Hand-over after my visit to the city's cable-gallery operator.

They want a rail-mounted inspection robot, with its rail and charging station, for galleries that their people now walk. It sends pictures, sound and air readings over their 2.4 and 5.8 GHz wireless network. No cable may trail. We would build 60 a year.

What they need:
- 1 m/s, bends of 1.5 m radius, ramps of 1 in 10. From full speed it stops within 300 mm on a damp rail. It halts by itself before the rail's end, and a runaway is caught there.
- Four hours' patrol at 45 W on average, on 24 V. It then recharges itself within four hours, with no bare live contacts.
- The camera turns all round without end, at most 8 s a turn, and looks from level to straight down.
- 2 kg to spare for further sensors.
- Robot at most 25 kg. It passes through a lane 400 mm wide, centred on the rail, and nothing hangs lower than 600 mm under the ceiling.
- The ceiling takes M8 anchors and is uneven by 8 mm either way. Mains arrives in 25 mm conduit.
- The galleries drip: splash-proof, please. Covers round the energy store must be V-0.
- It hangs over people, so no single broken part may let it fall.
- A stop button kills the drives but leaves the picture on. A dead robot can be pushed home by hand. Two people service it in the gallery without lifting gear.

Price: they will pay if our works cost stays under €6,000 a robot. Routes run to kilometres, so the rail must be cheap by the metre.

On our side: we are a small special-machine builder with two fitters, and tools for the robot's covers may cost €8,000 in all.

## Design

**Gripping a plain rail**

I expect the robot to come out near 20 kg. With 2 kg of extra sensors I calculate with 23 kg, or 226 N. At 1 m/s that carries 0.5 × 23 × 1² = 11.5 J, and a ramp of 1 in 10 pulls back with 23 N.

A rack or a conductor along the rail would give certain grip or endless power, but each is paid for by the metre over kilometres. The rail therefore stays a plain aluminium extrusion: an I-section 80 wide and 100 high, with a T-slot on top for its hangers. The robot carries its own battery and drives by friction.

The simplest friction drive powers two of the four wheels that carry the weight. Each bears 56 N, so at a damp friction of 0.3 two of them brake with 34 N. That needs 11.5 / 34 = 0.34 m, plus 0.05 m of delay, which is over the 300 mm. Driving all four would double the grip, but downhill on the ramp it still takes 300 mm, with nothing to spare. So the grip must not depend on weight. Four load wheels run on top of the lower flange, and two separate 80 mm drive wheels are pressed up against its underside.

Each drive wheel sits in a rocker, 55 mm from its pivot, with two springs 112 mm from the pivot. A spring of 1.8 mm wire gives about 2 N/mm and is compressed from 68 to 38 mm, so the pair pushes with 118 N. Through the lever that is 240 N at the wheel, or about 200 N after the weight of rocker and motor. Each millimetre of tyre wear costs 16 N.

The gearmotor gives 2 N m, or 50 N at the tread, and 3,000 rpm through 12:1 gives 1.05 m/s. The pull acts 32 mm above the rocker's pivot and unloads one wheel by 50 × 32 / 55 = 29 N, so full pull needs a friction of 50 / 171 = 0.29. On the ramp I need 23 N plus perhaps 26 N of rolling drag, against 100 N from two drives.

The springs also load the carrying wheels: (226 + 400) / 4 = 156 N each. A load axle is an 8 mm cantilever with 22.5 mm from the tyre's middle to its side plate, which gives 70 MPa in stainless steel 303. The steel yields from 190 MPa; the nut's tension, which adds to this, is still to be worked out.

**Bends, and staying up**

Four wheels fixed to one frame would scrub in a 1.5 m bend. I use two bogies with pivots 260 mm apart, and each then turns by asin(130 / 1500) = 5°. A steel catch on the deck, with its 10 mm stem in a 26 mm hole of the bogie's base, stops the swing at 10°. Four guide rollers on each bogie follow the flange's edges, set by eccentrics.

If a load axle breaks, a steel hook 4 mm above the flange takes over; 156 N at its tip give 33 MPa, a sixth of yield. The pivot is a 20 mm pin with a thrust bearing and a locked nut. Half the robot puts only 113 / 69 = 1.6 MPa on the pin's 9.4 mm neck, but that low stress is no second hold. The catch therefore ends in a 36 mm disc, 1.5 mm above the base. If pin or nut fails, the deck drops by that much and hangs from the disc. Even a jolt of ten times the weight puts only 10 × 113 / 14.2 = 80 MPa on the catch's M5 screw. If only the disc's rim bears, prying makes this 370 MPa, so the screw must be A2-70, which yields at 450.

Base plates and rockers are milled from 6061, and side plates are laser-cut with their fits reamed in one set-up. All four side plates are alike. On one side of a bogie their 84 mm window lets a worn drive wheel out while the robot stays on the rail; on the other the motor's flange passes through it.

**A frame inside a loose skin**

A load-bearing body would save parts, but it couldn't come off while the robot hangs on the rail. Instead a 5 mm aluminium deck hangs from the bogies. Four posts carry a 2 mm tray with battery, boards and camera, and the skin carries only itself and its fittings.

At 60 a year, injection tools would swallow the tool money, and hand-laid laminate would swallow the fitters' time. The shell and both cheeks are formed from V-0 ABS sheet. This asks for 1° of draft and blended creases, and it gives an uneven wall. A routed rebate inside the rim therefore gives the mounting ledge a true seat. The left cheek is the right one turned half round, apart from a microphone hole. Small cones and the camera's head, yoke and base are printed in PA12 and need no tools. Plain PA12 normally reaches only HB, so the base, which closes the belly's opening, takes a dearer flame-retardant grade that is rated V-0 at 2 mm, its thinnest wall. Only the floors under its four inserts are thinner, 1.5 mm, and there the aluminium pan housing closes the belly behind them.

The shell hangs from its ledge by glue alone, so its two lanyards are bolted through the end walls and not to the ledge. If the glue fails, about 3 kg drop 165 mm, which is 5 J, or 2.5 J for each lanyard. Forming may leave only 2.7 mm of wall. An M4 bolt then ploughs through the ABS at about 4 × 2.7 × 40 = 430 N, so it stops after some 6 mm, or 12 mm if one lanyard takes all 5 J. The 1.5 mm wire bears over 1,000 N.

**The eye under the belly**

A camera on a cable loop would have to unwind, so the leads pass through a slip ring in a hollow spindle. A NEMA 11 stepper drives the pan through 18:82 teeth. It pulls 0.075 N m at this speed, which is about 0.33 N m at the yoke against an estimated drag of 0.06. At 60°/s a turn takes 6 s. Two circlips hold the spindle in its bearings: if the lower one fails, the camera sinks 4 mm and hangs from the upper.

A small geared stepper inside the head walks round a fixed 52-tooth gear. It gives 0.26 N m against about 0.07, and tilts from 5° up to 90° down. The head is closed by an O-ring.

**Power, stopping and water**

The pack holds 24 V × 10 Ah = 240 Wh. Charging pins would be bare metal in a dripping gallery, so charging is inductive, through the right cheek. The receiver's 4 A refill 10 Ah in 2.5 h plus the final taper. The two coil units stand about 27 mm apart.

The stop button opens three relays: two in series for the drives, one for the brakes and the drivers' enable inputs. Radio and camera are fed separately. An inductive switch on each bogie meets a steel flag about 250 mm before the buffers. Motors, drivers, computer, radio and sensors are all bought.

The deck closes the electronics from above, on a 3 mm gasket squeezed to 2, and drains through four 8 mm holes in the flanks. Leads cross the deck in glands. Motor cables bow out under the cheeks so that the bogies can swing. Shell leads have 200 mm to spare, so the shell can be lowered before it is unplugged; only its antenna's plug, which sits above the deck, comes off first.

**Putting it up and taking it apart**

The bogies are built first, each with its catch lying loose in the base, and pinned to the deck. A screw from below then holds the catch, while a spanner grips its disc from the bogie's end. The tray follows with the camera already on it, then shell, cheeks and band. Nuts on the spring studs draw the drive wheels 3 mm down, the robot slides onto the open rail end, and the end stop is bolted on. Backing off the nuts then lets the springs press the wheels to the rail. For service, band and cheeks come off, the shell comes down on two lanyards, and the tray slides out of keyholes.

**Against the hand-over note**

- Speed: met on new tyres, with little to spare. The motors reach 1.05 m/s on new tyres and just under 1 m/s after 2 mm of wear, which is a miss. A nearly empty pack slows them further, so a gearhead of lower ratio must be chosen. The drivers must hold it to 1 m/s, on which the stopping sums rest.
- Bends: the swivel has 10° for the 5° needed; running through them is to be tested.
- Ramp: the pull is met by calculation, about 49 N of 100 N. The curves into and out of a ramp are to be tested, as the bogies don't pitch.
- Stopping within 300 mm: met by calculation. It takes about 145 mm on the level at friction 0.3. With friction 0.25, 2 mm of wear and a downhill ramp it takes about 240 mm, so tyre wear must be watched.
- Rail's end: the switches act 246 mm ahead, only 6 mm more than that worst case. With a guessed friction this doesn't show a halt, so the flags must be made longer. A runaway's 11.5 J go into two buffers rated 12 J each: met on paper.
- Patrol: met at 45 W, 240 / 45 = 5.3 h on 24 V. Steady driving misses the four hours: 25 W for electronics and lamps, 10 W for brakes and 26 W for drag empty the pack in 3.9 h, before losses. Standing time must be worked out, or the pack enlarged. The 45 W itself is to be tested.
- Recharging: no bare contacts, met. Four hours across that coil gap is to be tested.
- Camera: met, 6 s a turn, endless, level to straight down. The pan output has no encoder, so every view is approached from the same side to take up play.
- Spare load: met for weight, 2 kg is in the sums, but missed for room. Four free M4 nuts in the tray, two on each side of the battery, take sensors of up to about 35 × 80 × 35 mm. A place for bulkier ones has still to be worked out, and the model has none.
- Mass: met, about 20 kg of 25 by estimate.
- Room: met. The robot is about 335 mm wide and reaches 171 mm to its wider side, or about 177 mm in a bend. The camera hangs 531 mm under the ceiling, 541 with the rail set lowest. The charger reaches about 270 mm with its hose, so the operator must name a wider spot for it.
- Ceiling and mains: met. All hangers use M8 studs; the rail's can be set by 10 mm each way, the charger's is shimmed. A 25 mm conduit tee takes the mains.
- Wireless, sound and air readings: fitted; radio reach is to be tested.
- Splashing: to be tested. The gearmotors above the deck must be ordered splash-proof. The shell is vented, and the camera head has a desiccant but no heater.
- V-0: met by the ABS of shell and cheeks, and by the flame-retardant PA12 of the camera's base.
- No fall from one broken part: met by calculation for bogies and shell, missed for the camera, not shown for the rail. Hooks back up the load wheels and axles, the catches back up the pivot pins and their nuts, and the lanyards back up the shell's glue; hooks, catches and lanyards are to be drop-tested. If an end hanger breaks, its rail hangs from the joint alone; that joint has to be calculated, or a hanger added. The camera's second circlip backs up the first, but nothing backs up the spindle itself. A second hold that lets the camera turn without end has still to be worked out, and the model has none.
- Stop button: met by the circuit.
- Pushing home: the brakes' levers latch open; the effort is to be tested.
- Service by two people: met, the robot stays on the rail. There is no hatch, so even a fuse means lowering the shell.
- €6,000, cheap rail and tool money: not costed. The plain rail, formed covers, repeated parts and bought drives serve them. Costs, and two fitters' hours for 60 a year, must be worked out before release.

design.py (build123d, millimetres) builds the pieces and their assembly, and ends with product, the parts list, where each made piece names the folder of its shop programs. Its other words: bodies: what moves as one, the first standing still; joins: how the copies of a body hold; joints: a tree, each at 0 in the pose drawn; stops: copies that meet at the end of a range; couples: gears, screws, belts and cables; followers: pushed along until they touch; springs: their two ends; cables: drawn only; order: each copy with the way it comes from, and how far; show: about six seconds of the product at work; stands: false if it is held, hung or bolted down; mounted: what a wall, door or bench holds; yearly: how many are made in a year; spec: the ratings, loads, sizes and flows of such a product; drives: what moves each axis; tools: tool points with their payload. Part 1 of 4:

FILE: design.py
"""Rail-hung cable-tunnel inspection robot, with a length of its rail and its charger.

x runs across the rail, y along it (the grille end is -y). Heights are measured from the belly.
"""

import functools
import math

from build123d import *


LIFT = 87  # the belly above the robot's lowest point
X, Y, Z = Vector(1, 0, 0), Vector(0, 1, 0), Vector(0, 0, 1)
BOTH = (-1, 1)
UP = (Align.CENTER, Align.CENTER, Align.MIN)
PITCH = {2.5: 0.45, 3: 0.5, 4: 0.7, 5: 0.8, 6: 1, 8: 1.25, 10: 1.5, 12: 1.75, 16: 2}
CLEAR = {2.5: 2.9, 3: 3.4, 4: 4.5, 5: 5.5, 6: 6.6, 8: 9}
SINK = 6.8  # countersink for ISO 10642 M3

# Rail and what stands beside it
RAIL_Z, RAIL_W, RAIL_H = 216, 80, 100
FLANGE, WEB, TOP_FLANGE = 8, 6, 6
SLOT_W, SLOT_ROOM, SLOT_LIP, SLOT_H = 8.6, 17, 4, 9  # T-slot for M8 nuts
RAIL_FRONT, RAIL_JOINT, RAIL_REAR = -1810, -760, 600
SPLICE_L, SPLICE_T = 316, 3
SPLICE_SCREWS = [(x, y) for x in (-22, 22) for y in (95, 140)]  # on each side of the joint
TAG_D, TAG_Y = 18, (-68, 68)
CEILING = 444  # the hangers' studs go into anchors here; the anchors are left out
HANGER_Y, HANGER_T, HANGER_W = (-1660, RAIL_JOINT, 500), 6, RAIL_W  # a hanger's web stands across the rail
HANGER_WEB, HANGER_TOE = -47, 29  # along the rail, from the middle of its bolts
HANGER_BOLTS = [(s * 15, 0) for s in BOTH]  # along and across the rail
HANGER_STUDS = [(along, s * 23) for along, _ in HANGER_BOLTS for s in BOTH]  # a push of 200 N on the robot's flank puts under 50 MPa on them
HANGER_TOP, HANGER_SLOT = CEILING - 20, (21, CLEAR[8])  # nuts and slots set the rail by 10 up or down and 6 to each side
ANCHOR_DEPTH = 15  # of a stud in the ceiling
STOP_T, STOP_FOOT, STOP_DROP, STOP_WING, STOP_BOLTS, STOP_BOLT_Y = 6, 60, 54, 72, 22, 26
BUFFER_X, BUFFER_Z, BUFFER_D, BUFFER_L = 55, 178, 30, 50
FLAG_X, FLAG_W, FLAG_L, FLAG_T, FLAG_GAP = 30, 16, 280, 3, 174  # a steel strip under the rail, beside the drive wheels' track, that ends so far before the stop
FLAG_SCREWS = [k * 120 for k in (-1, 0, 1)]  # from its middle
CHARGER_X, CHARGER_Y, CHARGER_L, CHARGER_Z = 171, -30, 265, (-8, 92, 227)
CHARGER_POST, CHARGER_POST_H = (205, 175), CEILING - CHARGER_Z[2]  # its hanger is bolted flat to the ceiling, on shims where that is uneven
CHARGER_POST_T, CHARGER_POST_W, CHARGER_POST_R, CHARGER_BOLTS = 8, 100, 10, 36  # 100 N at the charger's lower edge move it by 3.5
CHARGER_TOE, CHARGER_WEB, CHARGER_STUD, CHARGER_LIP = 14, -28, -65, -82  # across the rail, from the line of its bolts
CHARGER_SLOT = (17, CLEAR[8])  # sets the gap to the robot by 4 each way
CHARGER_SCREW, CHARGER_STEP = (35, 112), (15, 2)  # a screw's head on the coil housing's front; width and depth of the step under the cabinet
HOSE_D, HOSE_CUFF = 30, (35, 35, 31, 31, 35, 35, 35, 35, 35, 35, 33)  # the fitting at the tee, as diameters 4 apart
HOSE_WAY = [(198, -142, 394), (207, -140, 288), (241, -162, 201), (256, -178, 120), (244, -160, 56), (216, -92, 26), (205, CHARGER_Y - 12, 24)]

# Shell
BODY_W, BODY_L, WALL = 320, 480, 3.7  # at the rim
DRAFT = 1  # of flanks and ends
RIM_WALL = 3.5  # what the routed rebate leaves; it takes deck, tabs and ledge, whatever the formed wall's thickness
RIM_Z, BAND_H, BAND_T = 158, 17, 1
CREASE_Z, BELLY_FRONT, BELLY_REAR = (46, 58), -185, 105
TAIL = [(135, 13), (230, 13)]  # the step under the rear face
BEVEL, BLEND = 11, 4  # round the flanks; on every crease
SCOOP = [((38, BELLY_FRONT, 0), (41, -190, 18), (39, -216, 26)), ((97, BELLY_FRONT, 0), (70, -190, 18), (78, -216, 26))]
SCOOP_R = 4
GRILLE_W, GRILLE_L, GRILLE_LIP, GRILLE_T, GRILLE_HOLE, GRILLE_PITCH = 58, 38, 25, 1, 3, (6.5, 7.5)
BAND_SLOT_X, BAND_SLOT, BAND_LUG, NOTCH = 115, (16, 3.5), 12, (20, 12)
RANGER_Z, LAMP_X, LAMP_Z = 87, 130, {-1: 80, 1: 86}  # front, rear
RANGER_CONE = {-1: (59, 54, 12, 30.5), 1: (66, 54, 22, 30.5)}  # foot, top, height, hole
LAMP_CONE = {-1: (35, 28, 6, 10.5), 1: (42, 28, 14, 10.5)}
CONE_BLEND = 3.5  # at the foot of the rear cones
DISH, OPENING_D = (176, 156, 13), 138  # foot, top, depth
DISH_GASKET = (153, 10)  # outside and free thickness of soft foam; a formed wall of 2.7 to 3.7 squeezes it by 27 to 37 %
VENT, VENT_DIMPLE = (122, 40), (34, 28, 2)
PANEL_T = 4
PANEL = [(-215, 139), (-215, 58), (-176, 23), (100, 23), (124, 33), (208, 33), (215, 62), (215, 139)]
SWITCH_AT, PUCK_AT, MICROPHONE_AT = (-190, 86), (-182, 126), (-170, 189)  # y, z on the left flank
CHEEK_X, CHEEK_TOP, CHEEK_R, CHEEK_LEAN, CHEEK_GAP = 89, 248, 16, (12, 17), 0.3
FINGER_X, FINGER_Z, FINGER_H, FINGER_R, FINGER_ROOT = 51, 210, 9, 4, 3
TAB_Y, TAB_T = (-145, 0, 145), 12
LEDGE_W, LEDGE_Z, LEDGE_T, LIMITER_D = 17, 111, 5, 7
LEDGE_GAP = 0.15  # for the glue
RANGER_SLEEVE = (36, 14)  # brings a ranger's nut out from under the ledge
DRAIN_D, DRAIN_Y, DRAIN_Z = 8, 221.5, 116  # in the flanks, from below the deck's top
BREATHER_AT, BREATHER_D = (0, 70), 8  # at the belly's lowest level
LEDGE_END_Y = 229  # the row of inserts in each end of the ledge
SHELL_SCREWS = [(s * 149, y) for s in BOTH for y in (-205, -68, 68, 205)] + [(s * 50, end * LEDGE_END_Y) for end in BOTH for s in BOTH]  # along flanks and ends
LANYARDS = {end: {"wall": (end * 95, 98), "deck": (end * 40, end * 212)} for end in BOTH}  # x and z on the shell's end wall; x and y under the deck

# Frame
DECK_Z, DECK_T, DECK_W, DECK_L, DECK_R = 113, 5, 310, 470, 20
DECK_TOP = DECK_Z + DECK_T
TRAY_Z, TRAY_T, TRAY_W, TRAY_Y, TRAY_LIP = 23, 2, 282, (-170, 178), 18
TRAY_TOP = TRAY_Z + TRAY_T
POSTS = [(sx * 124, sy * 156) for sx in BOTH for sy in BOTH]
KEYHOLE_D, KEYHOLE_SLIDE = 12, 9  # the tray hangs on its loosened screws until it is slid forward
PUCK_NOTCH = (4.5, 22)  # in the deck's edge; the shell goes on and off with its antenna in place
GLANDS = {"front motor": (112, 38), "rear motor": (-112, -38), "front": (-112, -110), "rear": (112, 195), "tag": (12, -6)}
# The glands' inserts: each cable's place in one, and its diameter
GLAND_INSERTS = {"front": {"encoder": (-2.2, 2.2, 3), "switch": (2.2, 2.2, 3), "antenna": (-2.2, -2.2, 2.5), "microphone": (2.2, -2.2, 2.5)},
                 "rear": {"charger": (1.6, -1.6, 4.5), "switch": (-2.3, 2.3, 3)}, "motor": {"motor": (0, 0, 5.5)}, "tag": {"tag": (0, 0, 4)}}
WHIP_AT = (126, -206)
BRACKET_W, BRACKET_FOOT, BRACKET_H, BRACKET_T, BRACKET_HOLES = 40, 26, 80, 2, (12, 16, 70)
READER = (40, 57, RAIL_Z - 15 - DECK_TOP)  # square; foot and sensing face over the deck
BRACKETS = [(0, READER[0] / 2, 90), (131, 76, 180), (131, 124, 180)]  # x, y, turn: tag reader, charging receiver
RECEIVER = (120, 45, 105, 13)  # length, foot and top over the deck, thickness: its coil lies clear above the metal band
BATTERY, BATTERY_Y = (150, 70, 76), 66  # 11.5 clear of the rear pivot
STRAP_T, STRAP_W, STRAP_FOOT, PAD_T = 1.5, 36, 20, 3
STRAP_SCREWS = [(sx * 89, sy * 9) for sx in BOTH for sy in BOTH]
SPARE_NUTS = [(sx * 118, y) for sx in BOTH for y in (72, 122)]  # free, for further sensors
BATTERY_STOPS = [(sx * 66, BATTERY_Y + sy * (BATTERY[1] / 2 + 4)) for sx in BOTH for sy in BOTH]
GROMMET = (26, 22, 18)  # flange, hole in the tray, bore; the air sensor and its lead pass through it
DRIVER, DRIVER_AT = (60, 84, 25), (108, -62)
RADIO, RADIO_Y, COMPUTER, COMPUTER_Y = (104, 42, 28), -145, (130, 42, 36), 143
EAR = 7  # from a box to the screw in its ear
BOARD_T, BOARD_Z = 1.6, TRAY_Z + 8
BOARDS = {"Power board": ((60, 180), (-107, -50), 6), "Controller board": ((60, 150), (103, -65), 4)}  # size, place, and from a long edge to its screws
BOARD_HOLES = {name: [(s * (width / 2 - edge), k * (length / 2 - 4)) for s in BOTH for k in (-1, 0, 1)] for name, ((width, length), _, edge) in BOARDS.items()}
# Where the plugs stand on the boards
POWER_PLUGS = {"battery": (11, 83), "charger": (-11, 82), "main switch": (-22, 63), "stop button": (-24, 47), "front drive": (22.5, 51), "rear drive": (22.5, 39),
               "controller": (8, 14), "computer": (-9, 14), "radio": (-4, -81)}
CONTROL_EDGE = 24
CONTROL_PLUGS = {name: (side * CONTROL_EDGE, y) for side, row in zip(BOTH, (
    {"power": -57, "slip ring": -36, "pan home": -16, "pan motor": 13, "tag": 29, "encoder": 44, "rear drive": 58},
    {"front ranger": -59, "front left lamp": -48, "front right lamp": -39, "front switch": -29, "front drive": -15, "rear left lamp": 9, "rear right lamp": 18, "rear switch": 28,
     "air": 42, "rear ranger": 57})) for name, y in row.items()} | {"computer": (0, 69)}

# Bogie
PIVOT_Y, SWIVEL = 130, 10
BASE_Z, BASE_T, BOGIE_W, BOGIE_L = 120, 12, 92, 144
BASE_TOP = BASE_Z + BASE_T
SWIVEL_STOP_Y, SWIVEL_STOP_D = -44, 26
CATCH_GAP, CATCH_FLATS = 1.5, 30  # from the base up to the catch's disc; across the disc's flats
PIVOT_D, PIVOT_HEAD, PIVOT_HOLE, THRUST = 20, (30, 3), 30.2, (35, 10)
PIVOT_SEAL_Z, HOUSING_Z = BASE_Z - 2.8, 97
SIDE_T, SIDE_NECK, SIDE_CROWN = 10, 47, 13
SIDE_X = BOGIE_W / 2
SIDE_SCREWS, SIDE_DOWELS, END_SCREWS = (-45, 0, 45), (-22, 22), (134, 154)
DOWEL_SLOT = (7, 5.02)  # for the second dowel of a side plate
LOAD_D, LOAD_W, LOAD_HUB_D, LOAD_X, LOAD_SEAT = 52, 31, 42, 8, 8.5
AXLE_Z = RAIL_Z + FLANGE + LOAD_D / 2
ENCODER_AT = (-12, AXLE_Z - 12)
GUIDE_D, GUIDE_Y, GUIDE_H, ECCENTRIC, SHOULDER_Z = 22, 60, 12, 0.5, RAIL_Z - 1
END_T, HOOK_X, HOOK_GAP, HOOK_W = 4, 18, 4, 16
END_SWITCH, END_SWITCH_GAP, END_SWITCH_PITCH = (16, 12, 30), 3, 10  # width, thickness, height; from its face up to a flag; between its screws
END_SWITCH_Z = RAIL_Z - FLAG_T - END_SWITCH_GAP - END_SWITCH[2]
END_SWITCH_AT = (-FLAG_X, BOGIE_L / 2 + END_T + END_SWITCH[1] / 2, END_SWITCH_Z)  # the middle of its foot, at a bogie's inner end
END_SWITCH_SCREWS = [END_SWITCH_PITCH * (k + 0.5) for k in (0, 1)]  # above its foot
WHEEL_D, WHEEL_W, WHEEL_HUB_D, SHAFT_COLLAR = 80, 40, 64, 23
WHEEL_Z = RAIL_Z - WHEEL_D / 2
WINDOW_D, WINDOW_Z = WHEEL_D + 4, WHEEL_Z - 1  # a worn drive wheel comes out through the left side plate, with the robot on the rail
ROCKER, ROCKER_CHEEK, ROCKER_WELL, ROCKER_WELL_R = (70, 136, 40), 13, 88, 7  # the well is open to the left
ROCKER_STEP, ROCKER_TAIL, ROCKER_PIN, ROCK = 32, 6, (-55, 8), 3
FLANGE_PCD, MOTOR_PCD, MOTOR_X, GEARHEAD = 38, 60, 66, (52, 56)
MOTOR_D, MOTOR_L = 52, 128
SOCKET = (5, 3.5)  # across flats and depth, for a 5 mm key
KEY_SEAT = 3.98  # P9
KEY, KEY_L, KEY_X, KEY_DEPTH, KEYWAY_TOP = 4, 20, (6, 92), 2.5, 7.8  # DIN 6885 A for a 12 mm shaft
STUDS, STUD_HEAD = [(-20, 57), (20, 57)], (18, 2)
SPRING_D, SPRING_WIRE, SPRING_COILS, SPRING_FREE = 18, 1.8, 11, 68  # a pair presses its wheel on the rail with 200 N, and 16 N less for each mm of wear
SPRING_L = WHEEL_Z - ROCKER_TAIL - BASE_TOP

# Pan-tilt camera
CAMERA = (0, -45, -31)  # where pan and tilt cross
BALL_R, HEAD_W, HEAD_WALL, YOKE_WALL, HEAD_GAP, TILT_POSE = 56, 64, 3, 2.5, 1, 7
COLLAR = [(56.5, 17), (62.5, 24), (65, 31), (66, 42), (66, 63)]  # radius, height above the ball's centre
YOKE_TOP, YOKE_SLOT, YOKE_SLOT_R = COLLAR[-1][1], 30, 14
LENS_Y, LENS_RING_D, PANE_D, PANE_T = -51, 41, 30, 2
BEZEL_D, BEZEL_H = 45, 0.8  # the raised ring round the lens
# Inside the camera
MODULE, PINION_TEETH, TILT_TEETH, PAN_TEETH, BACKLASH, GEAR_W = 0.8, 18, 52, 82, 0.05, 5
TILT_CENTRES, PAN_CENTRES = MODULE * (PINION_TEETH + TILT_TEETH) / 2, MODULE * (PINION_TEETH + PAN_TEETH) / 2
GEAR_X, SET_SCREW_Z = HEAD_W / 2 + HEAD_GAP, GEAR_W + 1.6
LID_D, LID_T, LID_PCD, TILT_GEAR_PCD, SPINDLE_PCD, PAN_CAP_PCD, PAN_PCD, CAMERA_PCD = 88.8, 3, 75, 29, 48, 41, 102, 166
LID_SCREWS, LID_BOSS = 6, (9, 12)  # width and depth of a boss, which runs out into the wall as a web
BLOCK_FEET, STEPPER_SCREWS, TILT_HOME, PAN_HOME = [(-14, -14), (-14, 14)], 8.5, (0, -29), (-40, 0)
SPINDLE_Z = CAMERA[2] + YOKE_TOP
PAN_Z, PAN_T, PAN_D, PAN_BOSS = 44, 3, 120, 19
PAN_MOTOR, PAN_PILOT, PAN_MOTOR_PITCH = (28, 51), (22, 2), 23  # NEMA 11: square and length, pilot, between its screws
MOTOR_SHAFT, SHAFT_FLAT, TILT_PILOT = (5, 13), 2, 8  # of both steppers: diameter and length; from the axis to the flat
BASE_BORE, BASE_WALL, BASE_GAP, BASE_EAR = 135, 4, 2, 5  # the ears stand on the tray, and leave the gap for a gasket under the wall
LID_SEAL, LID_GROOVE_DEPTH, LID_LEDGE = (84, 2), 1.5, 9  # O-ring, squeezed by a quarter
LEADS = {"camera": (-0.2, 2), "motor": (2, 1.6), "switch": (-2.2, 1.2)}  # through the left trunnion: place and diameter
V_RING_SEAT, V_RING_H, V_RING_BACK = 23.5, 6, 34  # VA-22: its shaft, its fitted width, and the shoulder behind it
TILT_RANGE, TILT_OVERRUN, TILT_PEG_R, TILT_PEG_D, TILT_LUG_D = (-5, 90), 2, 26, 5, 6  # from level; the peg meets a lug just beyond each end
LABYRINTH_R, LABYRINTH_H, LABYRINTH_W, LABYRINTH_GAP = 63, 6, 2, 1  # a rim on the yoke runs dry in a groove of the base, and touches nothing
SOCKET_Z, SOCKET_D, PLUG_D = 6, 9.8, 7  # the head's harness ends in a socket in the spindle; the slip ring plugs into it

# Turned pieces: (start, outside steps, inside steps); a step is (diameter, where it ends)
LOAD_AXLE = (-6, [(12, 0), (7.99, 37), (6.2, 39.5), (8, 51.5)], [])  # seats two 608 bearings
AXLE_SPACER = (0, [(12, SIDE_X - LOAD_X - LOAD_SEAT - 14)], [(8.2, None)])
LOAD_HUB = (0, [(LOAD_HUB_D, LOAD_W)], [(19, LOAD_SEAT), (21.99, None)])  # M7 for two 608 bearings; knurled under the tyre
CLIP_GROOVE = (23, LOAD_SEAT + 14.05, 1.1)  # diameter, start and width, for DIN 472 22
DRIVE_HUB = (-WHEEL_W / 2, [(WHEEL_HUB_D, WHEEL_W / 2)], [(12, None)])  # knurled under the tyre
DRIVE_SHAFT = (0.5 - WHEEL_W / 2, [(11.97, WHEEL_W / 2), (16, SHAFT_COLLAR), (12, 31), (11.97, 118)], [])  # k5 for a 6001 bearing
SHAFT_SPACER = (31, [(16, MOTOR_X - 3)], [(12.2, None)])
MOTOR_FLANGE = (32, [(27.96, 35), (50, MOTOR_X - 8), (72, MOTOR_X)], [(23, MOTOR_X - 3.5), (28, None)])  # 1 clear of the 6001, which floats: the gearhead locates the shaft
ROCKER_AXLE = (-60, [(9.95, -57.25), (8, -56.2), (9.95, 56.2), (8, 57.25), (9.95, 60)], [])  # grooves for DIN 6799 8
ROCKER_BUSH = (23, [(14.04, 35), (22, 45.8)], [(10, None)])
SPRING_STUD = (BASE_Z, [(STUD_HEAD[0], BASE_Z + STUD_HEAD[1]), (14.04, BASE_TOP), (13.8, 163.5), (6, 172), (4.5, 174), (6, 198)], [])  # its nut can draw the wheel 3 off the rail
THRUST_Z = HOUSING_Z - THRUST[1]
PIVOT_WASHER = (30, 6)  # DIN 7349: twice as thick as the thread's relief is long, so that the thread centres it
PIVOT_PIN = (THRUST_Z - PIVOT_WASHER[1] - 17, [(12, THRUST_Z - 3), (9.4, THRUST_Z), (PIVOT_D - 0.04, BASE_Z), (PIVOT_D + 0.05, BASE_TOP - PIVOT_HEAD[1]), (PIVOT_HEAD[0], BASE_TOP)], [])  # seats a 51104 thrust bearing; u6 in the base
PIVOT_HOUSING = (HOUSING_Z, [(THRUST[0], DECK_Z - 6), (58, DECK_Z), (PIVOT_HOLE - 0.3, BASE_Z - 0.4)], [(PIVOT_D, PIVOT_SEAL_Z), (23.3, None)])  # seats an O-ring 20 x 2
POST = (0, [(12, DECK_Z - TRAY_TOP)], [])
BOGIE_CATCH = (0, [(10, BASE_TOP + CATCH_GAP - DECK_TOP), (36, BASE_TOP + CATCH_GAP + 4 - DECK_TOP)], [])  # its disc can't pass the base's hole
PINION = (0, [(MODULE * (PINION_TEETH + 2), GEAR_W), (10, GEAR_W + 4)], [(MOTOR_SHAFT[0], None)])
TILT_GEAR = (0, [(MODULE * (TILT_TEETH + 2), GEAR_W)], [(18.92, None)])  # seats a 6800 bearing
TRUNNION = (-LID_T, [(10, 0), (12.5, HEAD_GAP), (10, HEAD_GAP + GEAR_W)], [(7, None)])  # k5 for a 6800 bearing
PAN_SPINDLE = (0, [(MODULE * (PAN_TEETH + 2), 6), (V_RING_SEAT, 15), (20, 29), (19, 30.3), (20, 33), (19, 34.3), (20, 37)], [(10, 16), (14, None)])  # seats two 6804 bearings; two grooves for DIN 471 20
PAN_HOUSING = (0, [(PAN_D, PAN_T), (50, PAN_BOSS)], [(26, PAN_T - 1), (29, PAN_T), (31.98, None)])
PAN_CAP = (-1.9, [(31.95, 0), (50, 13)], [(29, 8), (13, None)])


def circle_of(count, pcd, first=0):
    """Points evenly spaced on a pitch circle."""
    turns = [math.radians(first + 360 * k / count) for k in range(count)]
    return [(pcd / 2 * math.cos(t), pcd / 2 * math.sin(t)) for t in turns]


def holes(spots, level, into, d, depth, **how):
    """Holes from the face at level, across the axis into. how: tap (pitch), ream, blind, sink (diameter), bore (diameter, depth)."""
    point = (lambda u, v: (level, u, v)) if into.X else (lambda u, v: (u, level, v)) if into.Y else (lambda u, v: (u, v, level))
    return [dict(at=Vector(point(*spot)), into=into, d=d, depth=depth, **how) for spot in spots]


def tapped(spots, level, into, d, depth, **how):
    return holes(spots, level, into, d, depth, **{"tap": PITCH[d], **how})


def pilot(hole):
    """Diameter and depth of the drill that goes first."""
    d = hole["d"] - hole.get("tap", 0.2 * hole.get("ream", 0))
    return d, hole["depth"] + hole.get("blind", 0) * 2 * hole.get("tap", 0)


def drill(rows):
    """Cuts a table of holes from the part in hand."""
    cutters = []
    for hole in rows:
        r, depth, (first, deep) = hole["d"] / 2, hole["depth"], pilot(hole)
        if "sink" in hole:
            mouth = [(hole["sink"] / 2, 0), (r, r - hole["sink"] / 2)]
        elif "bore" in hole:
            mouth = [(hole["bore"][0] / 2, 0), (hole["bore"][0] / 2, -hole["bore"][1]), (r, -hole["bore"][1])]
        else:
            mouth = [(r, 0)]
        end = [(first / 2, -depth), (first / 2, -deep), (0, -deep - 0.3 * first)] if hole.get("blind") else [(0, -depth)]
        outline = list(dict.fromkeys([(0, 0), *mouth, (r, -depth), *end]))
        cutter = Solid.revolve(Face(Wire.make_polygon([(u, 0, v) for u, v in outline])), 360, Axis.Z)
        cutters.append(cutter.moved(Plane(hole["at"], z_dir=-hole["into"]).location))
    add(cutters, mode=Mode.SUBTRACT)


def contour(sizes, inside=False, edge=0.4):
    """The outside or the bore of a turned piece as (radius, z) from end to end, with lead-in chamfers."""
    start, steps, last = sizes[0], sizes[2 if inside else 1], sizes[1][-1][1]
    steps = [(d / 2, last if end is None else end) for d, end in steps] or [(0, last)]
    way, points = -1 if inside else 1, []
    radii = [None, *(r for r, _ in steps), None]
    for k, (r, end) in enumerate(steps):
        for z, other, beyond, sense in ((start, radii[k], k - 1, 1), (end, radii[k + 2], k + 3, -1)):
            drop = 9 if other is None else way * (r - other)
            relief = other is not None and radii[beyond] is not None and way * (radii[beyond] - other) > 0
            points += [(r - way * edge, z), (r, z + sense * edge)][::sense] if r and drop > 2 * edge and not relief else [(r, z)]
        start = end
    return points


def turned(sizes):
    """Revolves a turned piece about z."""
    outline = contour(sizes) + contour(sizes, True)[::-1]
    while outline[-1][0] == 0 and outline[-2][0] == 0 and outline[-3][0] == 0:
        del outline[-2]
    lathed(outline)


def lathed(outline, mode=Mode.ADD):
    """Revolves an outline of (radius, z) about z."""
    with BuildSketch(Plane.XZ) as section:
        Polygon(*dict.fromkeys(outline), align=None)
    revolve(section.sketch, Axis.Z, mode=mode)


def rod(d, z0, z1, mode=Mode.ADD):
    with Locations((0, 0, z0)):
        Cylinder(d / 2, z1 - z0, align=UP, mode=mode)


def pin(d, start, end, mode=Mode.ADD):
    """A cylinder between two points."""
    way = Vector(end) - Vector(start)
    add(Solid.make_cylinder(d / 2, way.length, Plane(start, z_dir=way)), mode=mode)


def block(xs, ys, zs, mode=Mode.ADD):
    with Locations((sum(xs) / 2, sum(ys) / 2, sum(zs) / 2)):
        Box(abs(xs[1] - xs[0]), abs(ys[1] - ys[0]), abs(zs[1] - zs[0]), mode=mode)


def slab(width, length, radius, z0, z1, mode=Mode.ADD):
    """A rounded rectangle between two heights."""
    with BuildSketch(Plane.XY.offset(z0)) as plan:
        RectangleRounded(width, length, radius)
    extrude(plan.sketch, z1 - z0, mode=mode)


def hexagon(across, z0, z1, mode=Mode.ADD):
    with BuildSketch(Plane.XY.offset(z0)) as plan:
        RegularPolygon(across / 2, 6, major_radius=False)
    extrude(plan.sketch, z1 - z0, mode=mode)


def folded(fold, y0, y1):
    """Bent sheet between y0 and y1. fold: the corners of its middle line as (x, z), the thickness, the inside radius of each bend."""
    corners, t, radii = fold
    corners = [Vector(u, y0, v) for u, v in corners]
    ways = [(b - a).normalized() for a, b in zip(corners, corners[1:])]
    sides = []
    for side in BOTH:
        out = [way.cross(Y) * side * t / 2 for way in ways]
        edges, last = [], corners[0] + out[0]
        for k, (corner, r) in enumerate(zip(corners[1:-1], radii)):
            back = (r + t / 2) * math.tan(math.radians(ways[k].get_angle(ways[k + 1])) / 2)
            a, b = corner - ways[k] * back + out[k], corner + ways[k + 1] * back + out[k + 1]
            edges += [Edge.make_line(last, a), Edge.make_tangent_arc(a, ways[k], b)]
            last = b
        sides.append((edges + [Edge.make_line(last, corners[-1] + out[-1])], corners[0] + out[0], corners[-1] + out[-1]))
    ends = [Edge.make_line(sides[0][k], sides[1][k]) for k in (1, 2)]
    extrude(Face(Wire(sides[0][0] + sides[1][0] + ends)), y1 - y0, dir=Y)


def cut_teeth(teeth, z0, z1):
    """Cuts involute teeth, 20 degrees, in a blank; one tooth points along +x."""
    pitch, pressure = MODULE * teeth / 2, math.radians(20)
    base, root, tip = pitch * math.cos(pressure), pitch - 1.25 * MODULE, pitch + 1.2 * MODULE
    involute = lambda r: math.sqrt(max(r / base, 1) ** 2 - 1) - math.acos(min(base / r, 1))
    half = lambda r: (math.pi * MODULE / 2 - BACKLASH) / (2 * pitch) + involute(pitch) - involute(r)
    at = lambda r, side: (r * math.cos(turn := math.pi / teeth + side * (math.pi / teeth - half(r))), r * math.sin(turn))
    with BuildSketch(Plane.XY.offset(z0)) as gaps:
        with BuildLine():
            for side in BOTH:
                ThreePointArc(at(root, side), at(pitch, side), at(tip, side))
            Line(at(root, -1), at(root, 1))
            Line(at(tip, -1), at(tip, 1))
        gap = make_face(mode=Mode.PRIVATE)
        with PolarLocations(0, teeth):
            add(gap)
    extrude(gaps.sketch, z1 - z0, dir=Z, mode=Mode.SUBTRACT)


def frame(origin, z=Z, x=None):
    """A place whose own z points along z."""
    z = Vector(z)
    return Plane(origin, x_dir=x or (Y if abs(z.X) > 0.9 else X), z_dir=z).location


# ---------------------------------------------------------------- shell
FLANK, END, SLOPE = BODY_W / 2, BODY_L / 2, math.tan(math.radians(DRAFT))
BAND_Z = RIM_Z - BAND_H / 2
CREASE, TAIL_TOP = ((side * (END - (RIM_Z - z) * SLOPE), z) for side, z in zip(BOTH, CREASE_Z))
CHIN_WAY = Vector(0, CREASE[0] - BELLY_FRONT, CREASE[1]).normalized()  # up the chin from the belly's edge
CHIN = Plane((0, BELLY_FRONT, 0), x_dir=X, z_dir=X.cross(CHIN_WAY))
TAIL_WAY = (Vector(0, *TAIL_TOP) - Vector(0, *TAIL[-1])).normalized()
STOP_FACE = frame((Vector(0, *TAIL_TOP) + Vector(0, *TAIL[-1])) / 2, TAIL_WAY.cross(X))
CHEEK_SIDE = Vector(-CHEEK_LEAN[0], 0, CHEEK_TOP - RIM_Z)  # up a cheek's side; the left cheek is fitted half a turn round
MICROPHONE_FACE = frame(Vector(FLANK, -MICROPHONE_AT[0], RIM_Z) + CHEEK_SIDE * ((MICROPHONE_AT[1] - RIM_Z) / CHEEK_SIDE.Z), Y.cross(CHEEK_SIDE))
SEALED = Pos(0, 0, 0.85)  # a panel fitting on its squeezed rubber washer
MICROPHONE_SEAT = Rot(0, 0, 180) * MICROPHONE_FACE * SEALED
VENT_FACE = frame((*VENT, VENT_DIMPLE[2]), -Z)
GRILLE_SPOTS = [(GRILLE_PITCH[0] * i, GRILLE_L / 2 + GRILLE_PITCH[1] * (k - 1.5)) for i in range(-3, 4) for k in range(4)]


def on_wall(way, along, z):
    """A place on the flank or the end that faces way; along is its y or its x."""
    reach = (FLANK if way.X else END) - (RIM_Z - z) * SLOPE
    return frame(way * reach + (Y if way.X else X) * along + Z * z, way - Z * SLOPE)


def through_wall(places, d, **how):
    return [dict(at=place.position, into=-Plane(place).z_dir, d=d, depth=WALL + 0.2, **how) for place in places]


RANGER_SEATS = {end: [on_wall(Y * end, 0, RANGER_Z)] for end in BOTH}
LAMP_SEATS = {end: [on_wall(Y * end, s * LAMP_X, LAMP_Z[end]) for s in BOTH] for end in BOTH}
LANYARD_SEATS = {end: on_wall(Y * end, *LANYARDS[end]["wall"]) for end in BOTH}
TAB_SEATS = {side: [frame((side * FLANK, y, BAND_Z), X * side) for y in TAB_Y] for side in BOTH}
SWITCH_SEAT, PUCK_SEAT = on_wall(-X, *SWITCH_AT), on_wall(-X, *PUCK_AT)
SHELL_HOLES = ([hole for end in BOTH for hole in through_wall(RANGER_SEATS[end], RANGER_CONE[end][3]) + through_wall(LAMP_SEATS[end], LAMP_CONE[end][3])
                + through_wall(TAB_SEATS[end], 4) + through_wall([LANYARD_SEATS[end]], CLEAR[4]) + through_wall([on_wall(X * s, end * DRAIN_Y, DRAIN_Z) for s in BOTH], DRAIN_D)]
               + through_wall([CHIN.location * Pos(spot) for spot in GRILLE_SPOTS], GRILLE_HOLE + 1) + through_wall([SWITCH_SEAT, VENT_FACE], 16.4)
               + through_wall([PUCK_SEAT], 8.5) + through_wall([frame((*BREATHER_AT, 0), -Z)], BREATHER_D + 0.2) + through_wall([STOP_FACE], 22.3))  # IEC 60947-5-1 panel hole
MICROPHONE_HOLES = through_wall([MICROPHONE_FACE], 10.5)


def scoop(side, grow):
    """One faceted scoop in the chin."""
    (low, back, high), (far_low, far_back, far_high) = ([Vector(side * x, y, z) for x, y, z in corners] for corners in SCOOP)
    with BuildPart() as part:
        Box(BODY_W, BODY_L + 40, 100)
        for a, b, c in ((low, back, high), (far_low, far_back, far_high), (low, back, far_back), (high, back, far_back)):
            facet = Plane(a, z_dir=(b - a).cross(c - a))
            facet = facet.reverse() if facet.to_local_coords((low + high + far_low + far_high) / 4).Z > 0 else facet
            split(bisect_by=facet.offset(grow), keep=Keep.BOTTOM)
        fillet([e for e in part.edges() if (e.center() - (back + far_back) / 2).length < 65], SCOOP_R + grow)
    return part.part


def dent(at, sizes, grow):
    """A round dent in the belly."""
    foot, top, depth = sizes
    wider = grow * math.tan(math.atan2(depth, (foot - top) / 2) / 2)
    with BuildPart() as part:
        with Locations((*at, grow - depth)):
            Cone(foot - top / 2 + wider, top / 2 + wider, 2 * depth, align=UP)
        fillet(part.edges().sort_by(Axis.Z)[-1], SCOOP_R + grow)
    return part.part


def hull(wall, top):
    """The faceted body of the shell up to top, less a wall."""
    dents = [scoop(-1, wall), scoop(1, wall), dent(CAMERA[:2], DISH, wall), dent(VENT, VENT_DIMPLE, wall)]
    with BuildPart() as part:
        with BuildSketch(Plane.YZ):
            reach = END + (top + wall - RIM_Z) * SLOPE
            Polygon((-reach, top + wall), CREASE, (BELLY_FRONT, 0), (BELLY_REAR, 0), *TAIL, TAIL_TOP, (reach, top + wall), align=None)
            if wall:
                offset(amount=-wall)
        extrude(amount=FLANK + 1 - wall, both=True)
        chamfer([e for f in part.faces().filter_by(Axis.X) for e in f.edges() if e.center().Z < top - 1], BEVEL + 1 - 0.586 * wall)
        for side in BOTH:
            split(bisect_by=Plane(on_wall(X * side, 0, 0)).offset(-wall), keep=Keep.BOTTOM)
        if not wall:
            fillet([e for e in part.edges() if e.center().Z < top - 1], BLEND)
        add(dents, mode=Mode.SUBTRACT)
    return part.part


def rebate(less=0):
    """The outline of the rebate inside the shell's rim, less a gap."""
    wall = RIM_WALL + less
    with BuildSketch() as plan:
        Rectangle(BODY_W - 2 * wall, BODY_L - 2 * wall)
        chamfer(plan.vertices(), BEVEL - 0.586 * wall)
        fillet(plan.vertices(), 9 - less)
    return plan.sketch


def make_shell():
    with BuildPart() as part:
        add(hull(0, RIM_Z))
        add(hull(WALL, RIM_Z + 5), mode=Mode.SUBTRACT)
        extrude(Pos(0, 0, LEDGE_Z - LEDGE_T) * rebate(), RIM_Z, mode=Mode.SUBTRACT)  # the ledge lies on its floor
        with Locations(CAMERA[:2]):
            rod(OPENING_D, 0, DISH[2] + 2 * WALL, Mode.SUBTRACT)
        for side in BOTH:  # notches behind the band's slots
            block((side * BAND_SLOT_X - NOTCH[0] / 2, side * BAND_SLOT_X + NOTCH[0] / 2), (-BODY_L, BODY_L), (RIM_Z - NOTCH[1], RIM_Z), Mode.SUBTRACT)
        drill(SHELL_HOLES)
    return part.part


LEDGE_INSERTS = SHELL_SCREWS
LEDGE_HOLES = holes(LEDGE_INSERTS, LEDGE_T, -Z, 5, LEDGE_T)


def ledge_ring(thick, rows):
    with BuildPart() as part:
        extrude(rebate(LEDGE_GAP), thick)
        slab(BODY_W - 2 * LEDGE_W, BODY_L - 2 * LEDGE_W, 10, 0, thick, Mode.SUBTRACT)
        drill(rows)
    return part.part


def make_ledge():
    return ledge_ring(LEDGE_T, LEDGE_HOLES)


def make_deck_gasket():
    return ledge_ring(PAD_T, holes(SHELL_SCREWS, PAD_T, -Z, LIMITER_D, PAD_T))


def hood(wall, skirt=0):
    """The form that a cheek is cut from, less a wall; skirt: how far it goes on below the rim."""
    high = CHEEK_TOP - RIM_Z
    with BuildPart() as part:
        for z in (-skirt, high - wall):
            with BuildSketch(Plane.XY.offset(RIM_Z + z)):
                RectangleRounded(*[size - 2 * (wall * math.hypot(1, lean / high) + lean * z / high) for size, lean in zip((BODY_W, BODY_L), CHEEK_LEAN)], CHEEK_R - wall)
        loft(ruled=True)
        fillet(part.edges().group_by(Axis.Z)[-1], 7 - wall)
    return part.part


def make_cheek():
    with BuildPart() as kept:
        with BuildSketch(Plane.XZ) as outline:
            with Locations((CHEEK_X, RIM_Z + CHEEK_GAP)):
                Rectangle(FLANK, CHEEK_TOP, align=Align.MIN)
            with Locations((FINGER_X, FINGER_Z)):
                RectangleRounded(FLANK, FINGER_H, FINGER_R, align=(Align.MIN, Align.CENTER))
            fillet([v for v in outline.vertices() if abs(v.X - CHEEK_X) < 0.01 and abs(v.Y - FINGER_Z) < FINGER_H], FINGER_ROOT)
        extrude(outline.sketch, BODY_L, both=True)
    with BuildPart() as part:
        add(hood(0))
        add(hood(WALL), mode=Mode.SUBTRACT)
        add(kept.part, mode=Mode.INTERSECT)
    return part.part


def make_microphone_cheek():
    with BuildPart() as part:
        add(make_cheek())
        drill(MICROPHONE_HOLES)
    return part.part


# A tab's own x points out through the shell's wall along its screw, its y up.
TAB_FACE = -RIM_WALL - 0.15
TAB_HOLES = holes([(0, TAB_T / 2)], TAB_FACE, -X, 4, 6, blind=True)


def make_cheek_tab():
    face, knee, lean = TAB_FACE, BAND_H / 2 - 0.9, -CHEEK_SIDE.X / CHEEK_SIDE.Z
    with BuildPart() as part:
        with BuildSketch():
            Polygon((face - 10, -6), (face - 1.5, -6), (face, -4.5), (face, knee), (face - 30 * lean, knee + 30), (face - 10, knee + 30), align=None)
        extrude(amount=TAB_T)
        drill(TAB_HOLES)
    return part.part


# The band's own x is the robot's x, its z the robot's y; it lies round the shell's rim.
BAND_END, BAND_SIDE, BAND_TIP, BAND_CUT = END + BAND_T / 2, FLANK + BAND_T / 2, END + BAND_LUG, BEVEL + 0.586 * BAND_T / 2 - 0.1
BAND_QUARTER = [(BAND_T / 2, BAND_TIP), (BAND_T / 2, BAND_END), (BAND_SIDE - BAND_CUT, BAND_END), (BAND_SIDE, BAND_END - BAND_CUT)]
BAND_FOLD = ([(u, -v) for u, v in BAND_QUARTER] + BAND_QUARTER[::-1], BAND_T, [BAND_T, *[BLEND] * 4, BAND_T])
BAND_SCREWS = [(y, side * (BAND_TIP - 4.2)) for side in BOTH for y in (-4, 4)]


def make_band_half():
    with BuildPart() as part:
        folded(BAND_FOLD, -BAND_H / 2, BAND_H / 2)
        with BuildSketch():
            with Locations((BAND_SLOT_X, 0)):
                SlotOverall(*BAND_SLOT)
        extrude(amount=BAND_TIP, both=True, mode=Mode.SUBTRACT)
        drill(holes(BAND_SCREWS, 0, X, CLEAR[3], BAND_T))
        drill(holes([(0, y) for y in TAB_Y], FLANK, X, 4, BAND_T))
    return part.part


# The grille's own x runs up the chin, its z points outward.
CHIN_ANGLE = math.radians(CHIN_WAY.get_angle(-Y))
GRILLE_KNEE = (-GRILLE_T / 2 * math.tan(CHIN_ANGLE / 2), GRILLE_T / 2)
GRILLE_FOLD = ([(GRILLE_KNEE[0] - GRILLE_LIP * math.cos(CHIN_ANGLE), GRILLE_KNEE[1] - GRILLE_LIP * math.sin(CHIN_ANGLE)), GRILLE_KNEE, (GRILLE_L, GRILLE_T / 2)], GRILLE_T, [BLEND])


def make_grille():
    with BuildPart() as part:
        folded(GRILLE_FOLD, -GRILLE_W / 2, GRILLE_W / 2)
        fillet(part.edges().filter_by(Axis.Z).group_by(Axis.X)[-1], 4)
        with Locations(*[(up, across, GRILLE_T) for across, up in GRILLE_SPOTS]):
            Hole(GRILLE_HOLE / 2)
    return part.part


def side_panel(fittings):
    with BuildPart() as part:
        with BuildSketch() as outline:
            Polygon(*PANEL, align=None)
            fillet(outline.vertices(), 8)
        extrude(amount=PANEL_T, dir=Z)
        for at, d in fittings:
            drill(holes([at], PANEL_T, -Z, d, PANEL_T))
    return part.part


def make_left_panel():
    return side_panel([(SWITCH_AT, 16.4), (PUCK_AT, 8.5)])


def make_right_panel():
    return side_panel([])


def cone(foot, top, height, hole, blend=0):
    with BuildPart() as part:
        Cone(foot / 2 - blend, top / 2, height, align=UP)
        if blend:
            rod(foot, 0, 1)  # a rim in place of a feather edge
            fillet(part.edges().filter_by(GeomType.CIRCLE).group_by(Axis.Z)[1].sort_by(SortBy.RADIUS)[0], blend)
        fillet(part.edges().sort_by(Axis.Z)[-1], 1)
        Hole(hole / 2)
    return part.part


def make_front_ranger_cone():
    return cone(*RANGER_CONE[-1])


def make_rear_ranger_cone():
    return cone(*RANGER_CONE[1], CONE_BLEND)


def make_ranger_sleeve():
    with BuildPart() as part:
        rod(RANGER_SLEEVE[0], 0, RANGER_SLEEVE[1])
        Hole(RANGER_CONE[1][3] / 2)
    return part.part


def make_front_lamp_cone():
    return cone(*LAMP_CONE[-1])


def make_rear_lamp_cone():
    return cone(*LAMP_CONE[1], CONE_BLEND)


# ---------------------------------------------------------------- pan-tilt camera, built about the ball's centre
LID_X = HEAD_W / 2 - LID_T
LID_SPOTS = circle_of(LID_SCREWS, LID_PCD, 30)
PANE_Y = LENS_Y + 2.5 + PANE_T


@functools.cache
def yoke():
    """Both halves of the yoke, before their bosses."""
    r = COLLAR[0][0]
    with BuildPart() as part:
        for wall, mode in ((0, Mode.ADD), (YOKE_WALL, Mode.SUBTRACT)):
            top = YOKE_TOP - 1.6 * wall
            with BuildSketch(Plane.YZ) as section:
                with BuildLine():
                    CenterArc((0, 0), r - wall, -90, 90)
                    Polyline((r - wall, 0), *[(u - wall, min(v + wall / 2, top)) for u, v in COLLAR], (0, top), (0, wall - r))
                make_face()
                fillet([v for v in section.vertices() if 10 < v.Y < 35], 8)
            revolve(axis=Axis.Z, mode=mode)
        with BuildSketch(Plane.XZ.offset(-2 * BALL_R)):
            with Locations((0, YOKE_SLOT)):
                RectangleRounded(HEAD_W + 2 * HEAD_GAP, 4 * BALL_R, YOKE_SLOT_R, align=(Align.CENTER, Align.MAX))
        extrude(amount=4 * BALL_R, mode=Mode.SUBTRACT)
        inner, outer = (LABYRINTH_R + s * LABYRINTH_W / 2 for s in BOTH)
        lathed([(inner, YOKE_TOP), (outer, YOKE_TOP), (outer, YOKE_TOP + LABYRINTH_H), (inner, YOKE_TOP + LABYRINTH_H)])
        with Locations(*circle_of(4, SPINDLE_PCD, 45), PAN_HOME):
            rod(9, YOKE_TOP - 7, YOKE_TOP - 1)
        for side in BOTH:
            block((-6, 6), (side * 46, side * 54), (YOKE_TOP - 11, YOKE_TOP - 1))
        with BuildPart(mode=Mode.SUBTRACT):  # room for the head
            Sphere(BALL_R + HEAD_GAP, rotation=(0, 90, 0))
            Box(HEAD_W + 2 * HEAD_GAP, 4 * BALL_R, 4 * BALL_R, mode=Mode.INTERSECT)
        drill(holes(circle_of(4, SPINDLE_PCD, 45), YOKE_TOP, -Z, 4, 5.5) + holes([(0, 0)], YOKE_TOP, -Z, 14, 5))
    return part.part


def ear_boss(d, spot, x):
    """A boss from x out to the ear's wall."""
    with BuildPart() as part:
        pin(d, (x, *spot), (math.copysign(BALL_R, x), *spot))
        Sphere(BALL_R - 1, rotation=(0, 90, 0), mode=Mode.INTERSECT)
    return part.part


YOKE_SEAT = 19.05  # a 6800 bearing is bonded in
YOKE_PEGS = [(side * 50, YOKE_TOP - 7) for side in BOTH]
LUG_TURN = TILT_OVERRUN + 2 * math.degrees(math.asin((TILT_PEG_D + TILT_LUG_D) / 4 / TILT_PEG_R))
TILT_LUGS = [circle_of(1, 2 * TILT_PEG_R, end + s * LUG_TURN - 90)[0] for s, end in zip(BOTH, TILT_RANGE)]
V_RING_X = -HEAD_W / 2 - V_RING_H


def make_left_yoke():
    with BuildPart() as part:
        add(yoke())
        split(bisect_by=Plane.YZ, keep=Keep.BOTTOM)
        add([ear_boss(V_RING_SEAT, (0, 0), -GEAR_X), ear_boss(V_RING_BACK, (0, 0), V_RING_X), *[ear_boss(TILT_LUG_D, spot, -GEAR_X) for spot in TILT_LUGS]])
        drill(holes([(0, 0)], -GEAR_X, -X, 16, 15, bore=(YOKE_SEAT, GEAR_W)) + holes([PAN_HOME], YOKE_TOP, -Z, 4.2, 2) + holes(YOKE_PEGS, 0, -X, 3.8, 4.5))
        block((-GEAR_X - GEAR_W - 2, -BALL_R + 5), (-6, 6), (0, V_RING_BACK / 2 + 2), Mode.SUBTRACT)  # the way for the harness and its socket
        block((-30, 0), (-4, 4), (YOKE_TOP - 5, YOKE_TOP), Mode.SUBTRACT)
    return part.part


def make_right_yoke():
    with BuildPart() as part:
        add(yoke())
        split(bisect_by=Plane.YZ, keep=Keep.TOP)
        add([ear_boss(37, (0, 0), GEAR_X + GEAR_W), ear_boss(8, TILT_HOME, GEAR_X)])
        for spot in YOKE_PEGS:
            pin(3, (1, *spot), (-3.5, *spot))
        drill(holes([(0, 0)], GEAR_X + GEAR_W, X, 16, 10) + holes(circle_of(3, TILT_GEAR_PCD), GEAR_X + GEAR_W, X, 4, 6.5) + holes([TILT_HOME], GEAR_X, X, 4.2, 2))
    return part.part


def make_head_shell():
    with BuildPart() as part:
        Sphere(BALL_R, rotation=(0, 90, 0))
        Box(HEAD_W, 4 * BALL_R, 4 * BALL_R, mode=Mode.INTERSECT)
        fillet(part.edges().filter_by(GeomType.CIRCLE).filter_by(lambda e: abs(e.arc_center.X) > 1), 1)
        with BuildPart(mode=Mode.SUBTRACT):
            Sphere(BALL_R - HEAD_WALL, rotation=(0, 90, 0))
            block((HEAD_WALL - HEAD_W / 2, LID_X - LID_LEDGE), (PANE_Y + 2.5, BALL_R), (-BALL_R, BALL_R), Mode.INTERSECT)
            pin(LID_SEAL[0] - 2, (0, 0, 0), (LID_X, 0, 0))
            pin(LID_D + 0.4, (LID_X, 0, 0), (HEAD_W, 0, 0))
            with BuildSketch(Plane.YZ.offset(LID_X)):
                with PolarLocations((LID_PCD / 2 + BALL_R) / 2, LID_SCREWS, 30):
                    SlotCenterToCenter(BALL_R - LID_PCD / 2, LID_BOSS[0])
            extrude(amount=-LID_BOSS[1], mode=Mode.SUBTRACT)
        with BuildSketch(Plane.YZ.offset(LID_X)):  # the O-ring's groove
            Circle(LID_D / 2 + 0.2)
            Circle(LID_SEAL[0] / 2, mode=Mode.SUBTRACT)
        extrude(amount=-LID_GROOVE_DEPTH, mode=Mode.SUBTRACT)
        pin(TILT_PEG_D, (-HEAD_W / 2, 0, -TILT_PEG_R), (-GEAR_X - 4, 0, -TILT_PEG_R))
        block((-BALL_R, BALL_R), (-2 * BALL_R, LENS_Y), (-BALL_R, BALL_R), Mode.SUBTRACT)
        pin(BEZEL_D, (0, LENS_Y, 0), (0, LENS_Y - BEZEL_H, 0))
        pin(LENS_RING_D, (0, LENS_Y, 0), (0, LENS_Y - BEZEL_H, 0), Mode.SUBTRACT)
        with Locations(frame((0, LENS_Y, 0), Y)):
            Cone(LENS_RING_D / 2, PANE_D / 2 + 1, 2.5, align=UP, mode=Mode.SUBTRACT)
        drill(holes([(0, 0)], LENS_Y, Y, PANE_D - 5, 9, bore=(PANE_D + 1, PANE_Y - LENS_Y))
              + holes(LID_SPOTS, LID_X, -X, 4, 5.8) + holes([(0, 0)], -HEAD_W / 2, X, 10.2, HEAD_WALL))
    return part.part

def make_camera_base():
    with BuildPart() as part:
        r, top = BASE_BORE / 2, PAN_Z - TRAY_TOP
        roof, skirt, inner, outer = top - 4, SPINDLE_Z - TRAY_TOP + 1.5, *(LABYRINTH_R + s * (LABYRINTH_W / 2 + LABYRINTH_GAP) for s in BOTH)
        lathed([(r, BASE_GAP), (r + BASE_WALL, BASE_GAP), (r + BASE_WALL, top), (PAN_PCD / 2 - 2, top), (PAN_PCD / 2 - 2, roof), (inner - LABYRINTH_W, roof), (inner - LABYRINTH_W, skirt),
                (inner, skirt), (inner, roof), (outer, roof), (outer, skirt), (r, skirt)])
        with Locations(*circle_of(4, PAN_PCD, 45)):
            rod(9, top - 8, top)
        with BuildSketch():
            with PolarLocations(CAMERA_PCD / 2 - 4, 4, 45):
                SlotOverall(22, 14)
            Circle(r + 1, mode=Mode.SUBTRACT)
        extrude(amount=BASE_EAR)
        rod(BASE_BORE + 2 * BASE_WALL + 2, 0, BASE_GAP, Mode.SUBTRACT)
        drill(holes(circle_of(4, PAN_PCD, 45), top, -Z, 4, 6.5) + holes(circle_of(4, CAMERA_PCD, 45), BASE_EAR, -Z, CLEAR[4], BASE_EAR))
    return part.part


TILT_MOTOR_SCREWS = [(s * STEPPER_SCREWS, 0) for s in BOTH]
PAN_MOTOR_SCREWS = [(sx * PAN_MOTOR_PITCH / 2, sy * PAN_MOTOR_PITCH / 2) for sx in BOTH for sy in BOTH]
LID_HOLES = (holes(LID_SPOTS + BLOCK_FEET + [(TILT_CENTRES, u) for u, _ in TILT_MOTOR_SCREWS], LID_T, -Z, CLEAR[3], LID_T, sink=SINK)
             + holes([(TILT_CENTRES, 0)], LID_T, -Z, TILT_PILOT, LID_T, ream=True) + holes([(0, 0)], LID_T, -Z, 10.05, LID_T, ream=True))
TILT_GEAR_HOLES = holes(circle_of(3, TILT_GEAR_PCD), 0, Z, CLEAR[3], GEAR_W, sink=SINK)
PINION_HOLES = tapped([(0, SET_SCREW_Z)], 5, -X, 3, 5)
SPINDLE_HOLES = holes(circle_of(4, SPINDLE_PCD, 45), 0, Z, CLEAR[3], 6)
PAN_HOUSING_HOLES = (holes(circle_of(4, PAN_PCD, 45), 0, Z, CLEAR[3], PAN_T) + holes([(x, y - PAN_CENTRES) for x, y in PAN_MOTOR_SCREWS], 0, Z, CLEAR[2.5], PAN_T, sink=5.7)
                     + holes([(0, -PAN_CENTRES)], 0, Z, PAN_PILOT[0], PAN_T, ream=True) + tapped([PAN_HOME], 0, Z, 5, PAN_T, tap=0.5)
                     + tapped(circle_of(3, PAN_CAP_PCD, 30), PAN_BOSS, -Z, 3, 8, blind=True))
SLIP_RING_SCREWS = circle_of(3, 21, 90)
PAN_CAP_HOLES = holes(circle_of(3, PAN_CAP_PCD, 30), 13, -Z, CLEAR[3], 13) + tapped(SLIP_RING_SCREWS, 13, -Z, 3, 5)


def from_bar(sizes, rows=(), teeth=None):
    """A turned piece with its holes and its teeth."""
    with BuildPart() as part:
        turned(sizes)
        if rows:
            drill(rows)
        if teeth:
            cut_teeth(teeth, sizes[0], sizes[1][0][1])
    return part.part


def make_head_lid():
    with BuildPart() as part:
        rod(LID_D, 0, LID_T)
        drill(LID_HOLES)
    return part.part


def make_trunnion():
    return from_bar(TRUNNION)


def make_tilt_gear():
    return from_bar(TILT_GEAR, TILT_GEAR_HOLES, TILT_TEETH)


def make_pinion():
    return from_bar(PINION, PINION_HOLES, PINION_TEETH)


def make_pan_spindle():
    return from_bar(PAN_SPINDLE, SPINDLE_HOLES, PAN_TEETH)


def make_pan_housing():
    return from_bar(PAN_HOUSING, PAN_HOUSING_HOLES)


def make_pan_cap():
    return from_bar(PAN_CAP, PAN_CAP_HOLES)


# ---------------------------------------------------------------- bogie
SIDE_Z, PIN_Z = BASE_Z + BASE_T / 2, WHEEL_Z + ROCKER_PIN[1]
BASE_HOLES = holes([(0, 0)], BASE_TOP, -Z, PIVOT_D, BASE_T, ream=True, bore=(PIVOT_HEAD[0] + 1, PIVOT_HEAD[1]))
STUD_HOLES = holes(STUDS, BASE_Z, Z, 14, BASE_T, ream=True, bore=(STUD_HEAD[0] + 1, STUD_HEAD[1]))
BASE_EDGE_HOLES = [hole for side in BOTH for hole in tapped([(y, SIDE_Z) for y in SIDE_SCREWS], side * SIDE_X, -X * side, 6, 12, blind=True)
                   + holes([(y, SIDE_Z) for y in SIDE_DOWELS], side * SIDE_X, -X * side, 5, 11, ream=True, blind=True)]
SIDE_HOLES = (holes([(y, SIDE_Z) for y in SIDE_SCREWS], SIDE_T, -Z, CLEAR[6], SIDE_T)
              + holes([(SIDE_DOWELS[0], SIDE_Z)], SIDE_T, -Z, 5, SIDE_T, ream=True) + holes([(SIDE_DOWELS[1], SIDE_Z)], SIDE_T, -Z, 4.5, SIDE_T)
              + holes([(0, AXLE_Z)], SIDE_T, -Z, 8, SIDE_T, ream=True) + holes([(ROCKER_PIN[0], PIN_Z)], SIDE_T, -Z, 10, SIDE_T, ream=True)
              + tapped([ENCODER_AT], SIDE_T, -Z, 8, SIDE_T, tap=1))
SIDE_EDGE_HOLES = [hole for side in BOTH for hole in tapped([(side * (GUIDE_Y + ECCENTRIC), SIDE_T / 2)], SHOULDER_Z, -Y, 5, 12, blind=True)
                   + tapped([(z, SIDE_T / 2) for z in END_SCREWS], side * BOGIE_L / 2, -X * side, 5, 10, blind=True)]
ROCKER_HOLES = holes(STUDS, ROCKER_TAIL, -Z, 8, 2 * ROCKER_TAIL)
ROCKER_BORES = holes([(0, 0)], ROCKER[0] / 2, -X, 28, ROCKER_CHEEK, ream=True) + holes([ROCKER_PIN], ROCKER[0] / 2, -X, 14, ROCKER[0], ream=True)  # for a 6001 bearing; bushes
ROCKER_THREADS = tapped(circle_of(4, FLANGE_PCD, 45), ROCKER[0] / 2, -X, 4, ROCKER_CHEEK)
FLANGE_HOLES = holes(circle_of(4, FLANGE_PCD, 45), MOTOR_X, -Z, CLEAR[4], MOTOR_X - ROCKER[0] / 2, bore=(7.5, 5)) + tapped(circle_of(4, MOTOR_PCD, 45), MOTOR_X, -Z, 5, 8)
HUB_HOLES = holes(circle_of(6, 40, 30), WHEEL_W / 2, -Z, 14, WHEEL_W)
SHAFT_END = DRIVE_SHAFT[1][-1][1]
SHAFT_HOLES = tapped([(0, 0)], SHAFT_END, -Z, 5, 12, blind=True) + tapped([(0, 0)], DRIVE_SHAFT[0], Z, 5, 12, blind=True)
AXLE_HOLES = holes([(0, 0)], LOAD_AXLE[0], Z, SOCKET[0], SOCKET[1] + 1, blind=True)
HOUSING_PCD = 47
HOUSING_HOLES = holes(circle_of(4, HOUSING_PCD, 45), DECK_Z, -Z, CLEAR[4], 6)
CATCH_HOLES = tapped([(0, 0)], 0, Z, 5, 10, blind=True)
END_HOLES = holes([(SIDE_X + SIDE_T / 2, z) for z in END_SCREWS], END_T, -Z, CLEAR[5], END_T)
HOOK_HOLES = tapped([(FLAG_X, END_SWITCH_Z + z) for z in END_SWITCH_SCREWS], END_T, -Z, 3, END_T)


def make_bogie_base():
    with BuildPart() as part:
        slab(BOGIE_W, BOGIE_L, 2, BASE_Z, BASE_TOP)
        with Locations((0, SWIVEL_STOP_Y, BASE_TOP)):  # the bogie catch's stem in this hole ends the swivel
            Hole(SWIVEL_STOP_D / 2)
        drill(BASE_HOLES + STUD_HOLES + BASE_EDGE_HOLES)
    return part.part


def make_side_plate():
    with BuildPart() as part:
        with BuildSketch() as outline:
            half = [(BOGIE_L / 2, BASE_Z), (BOGIE_L / 2, SHOULDER_Z), (SIDE_NECK, SHOULDER_Z)]
            Polygon(*half, (0, AXLE_Z + 20), *[(-u, v) for u, v in reversed(half)], align=None)
            fillet(outline.vertices().sort_by(Axis.Y)[-1], SIDE_CROWN)
            fillet([v for v in outline.vertices() if abs(abs(v.X) - SIDE_NECK) < 0.01], 7)
            fillet([v for v in outline.vertices() if abs(v.X) > BOGIE_L / 2 - 0.01], 2)
            with Locations((0, WINDOW_Z)):
                Circle(WINDOW_D / 2, mode=Mode.SUBTRACT)
            with Locations((SIDE_DOWELS[1], SIDE_Z)):
                SlotOverall(*DOWEL_SLOT, mode=Mode.SUBTRACT)
        extrude(amount=SIDE_T)
        drill(SIDE_HOLES + SIDE_EDGE_HOLES)
    return part.part


def make_catch_hook():
    with BuildPart() as part:
        with BuildSketch() as outline:
            low, arm, back = END_SCREWS[0] - 9, RAIL_Z + FLANGE + HOOK_GAP, SIDE_X + HOOK_W
            inner, tip, tongue = SIDE_X - 3, FLAG_X - 6, END_SWITCH_Z + 2 * END_SWITCH_PITCH  # the tongue of the left hook carries an end switch
            Polygon((inner, low), (back, low), (back, arm + HOOK_W), (HOOK_X, arm + HOOK_W - 6), (HOOK_X, arm), (inner, arm), (inner, tongue), (tip, tongue),
                    (tip, END_SWITCH_Z), (inner, END_SWITCH_Z), align=None)
            fillet(outline.vertices(), 3)
        extrude(amount=END_T)
        drill(END_HOLES + HOOK_HOLES)
    return part.part
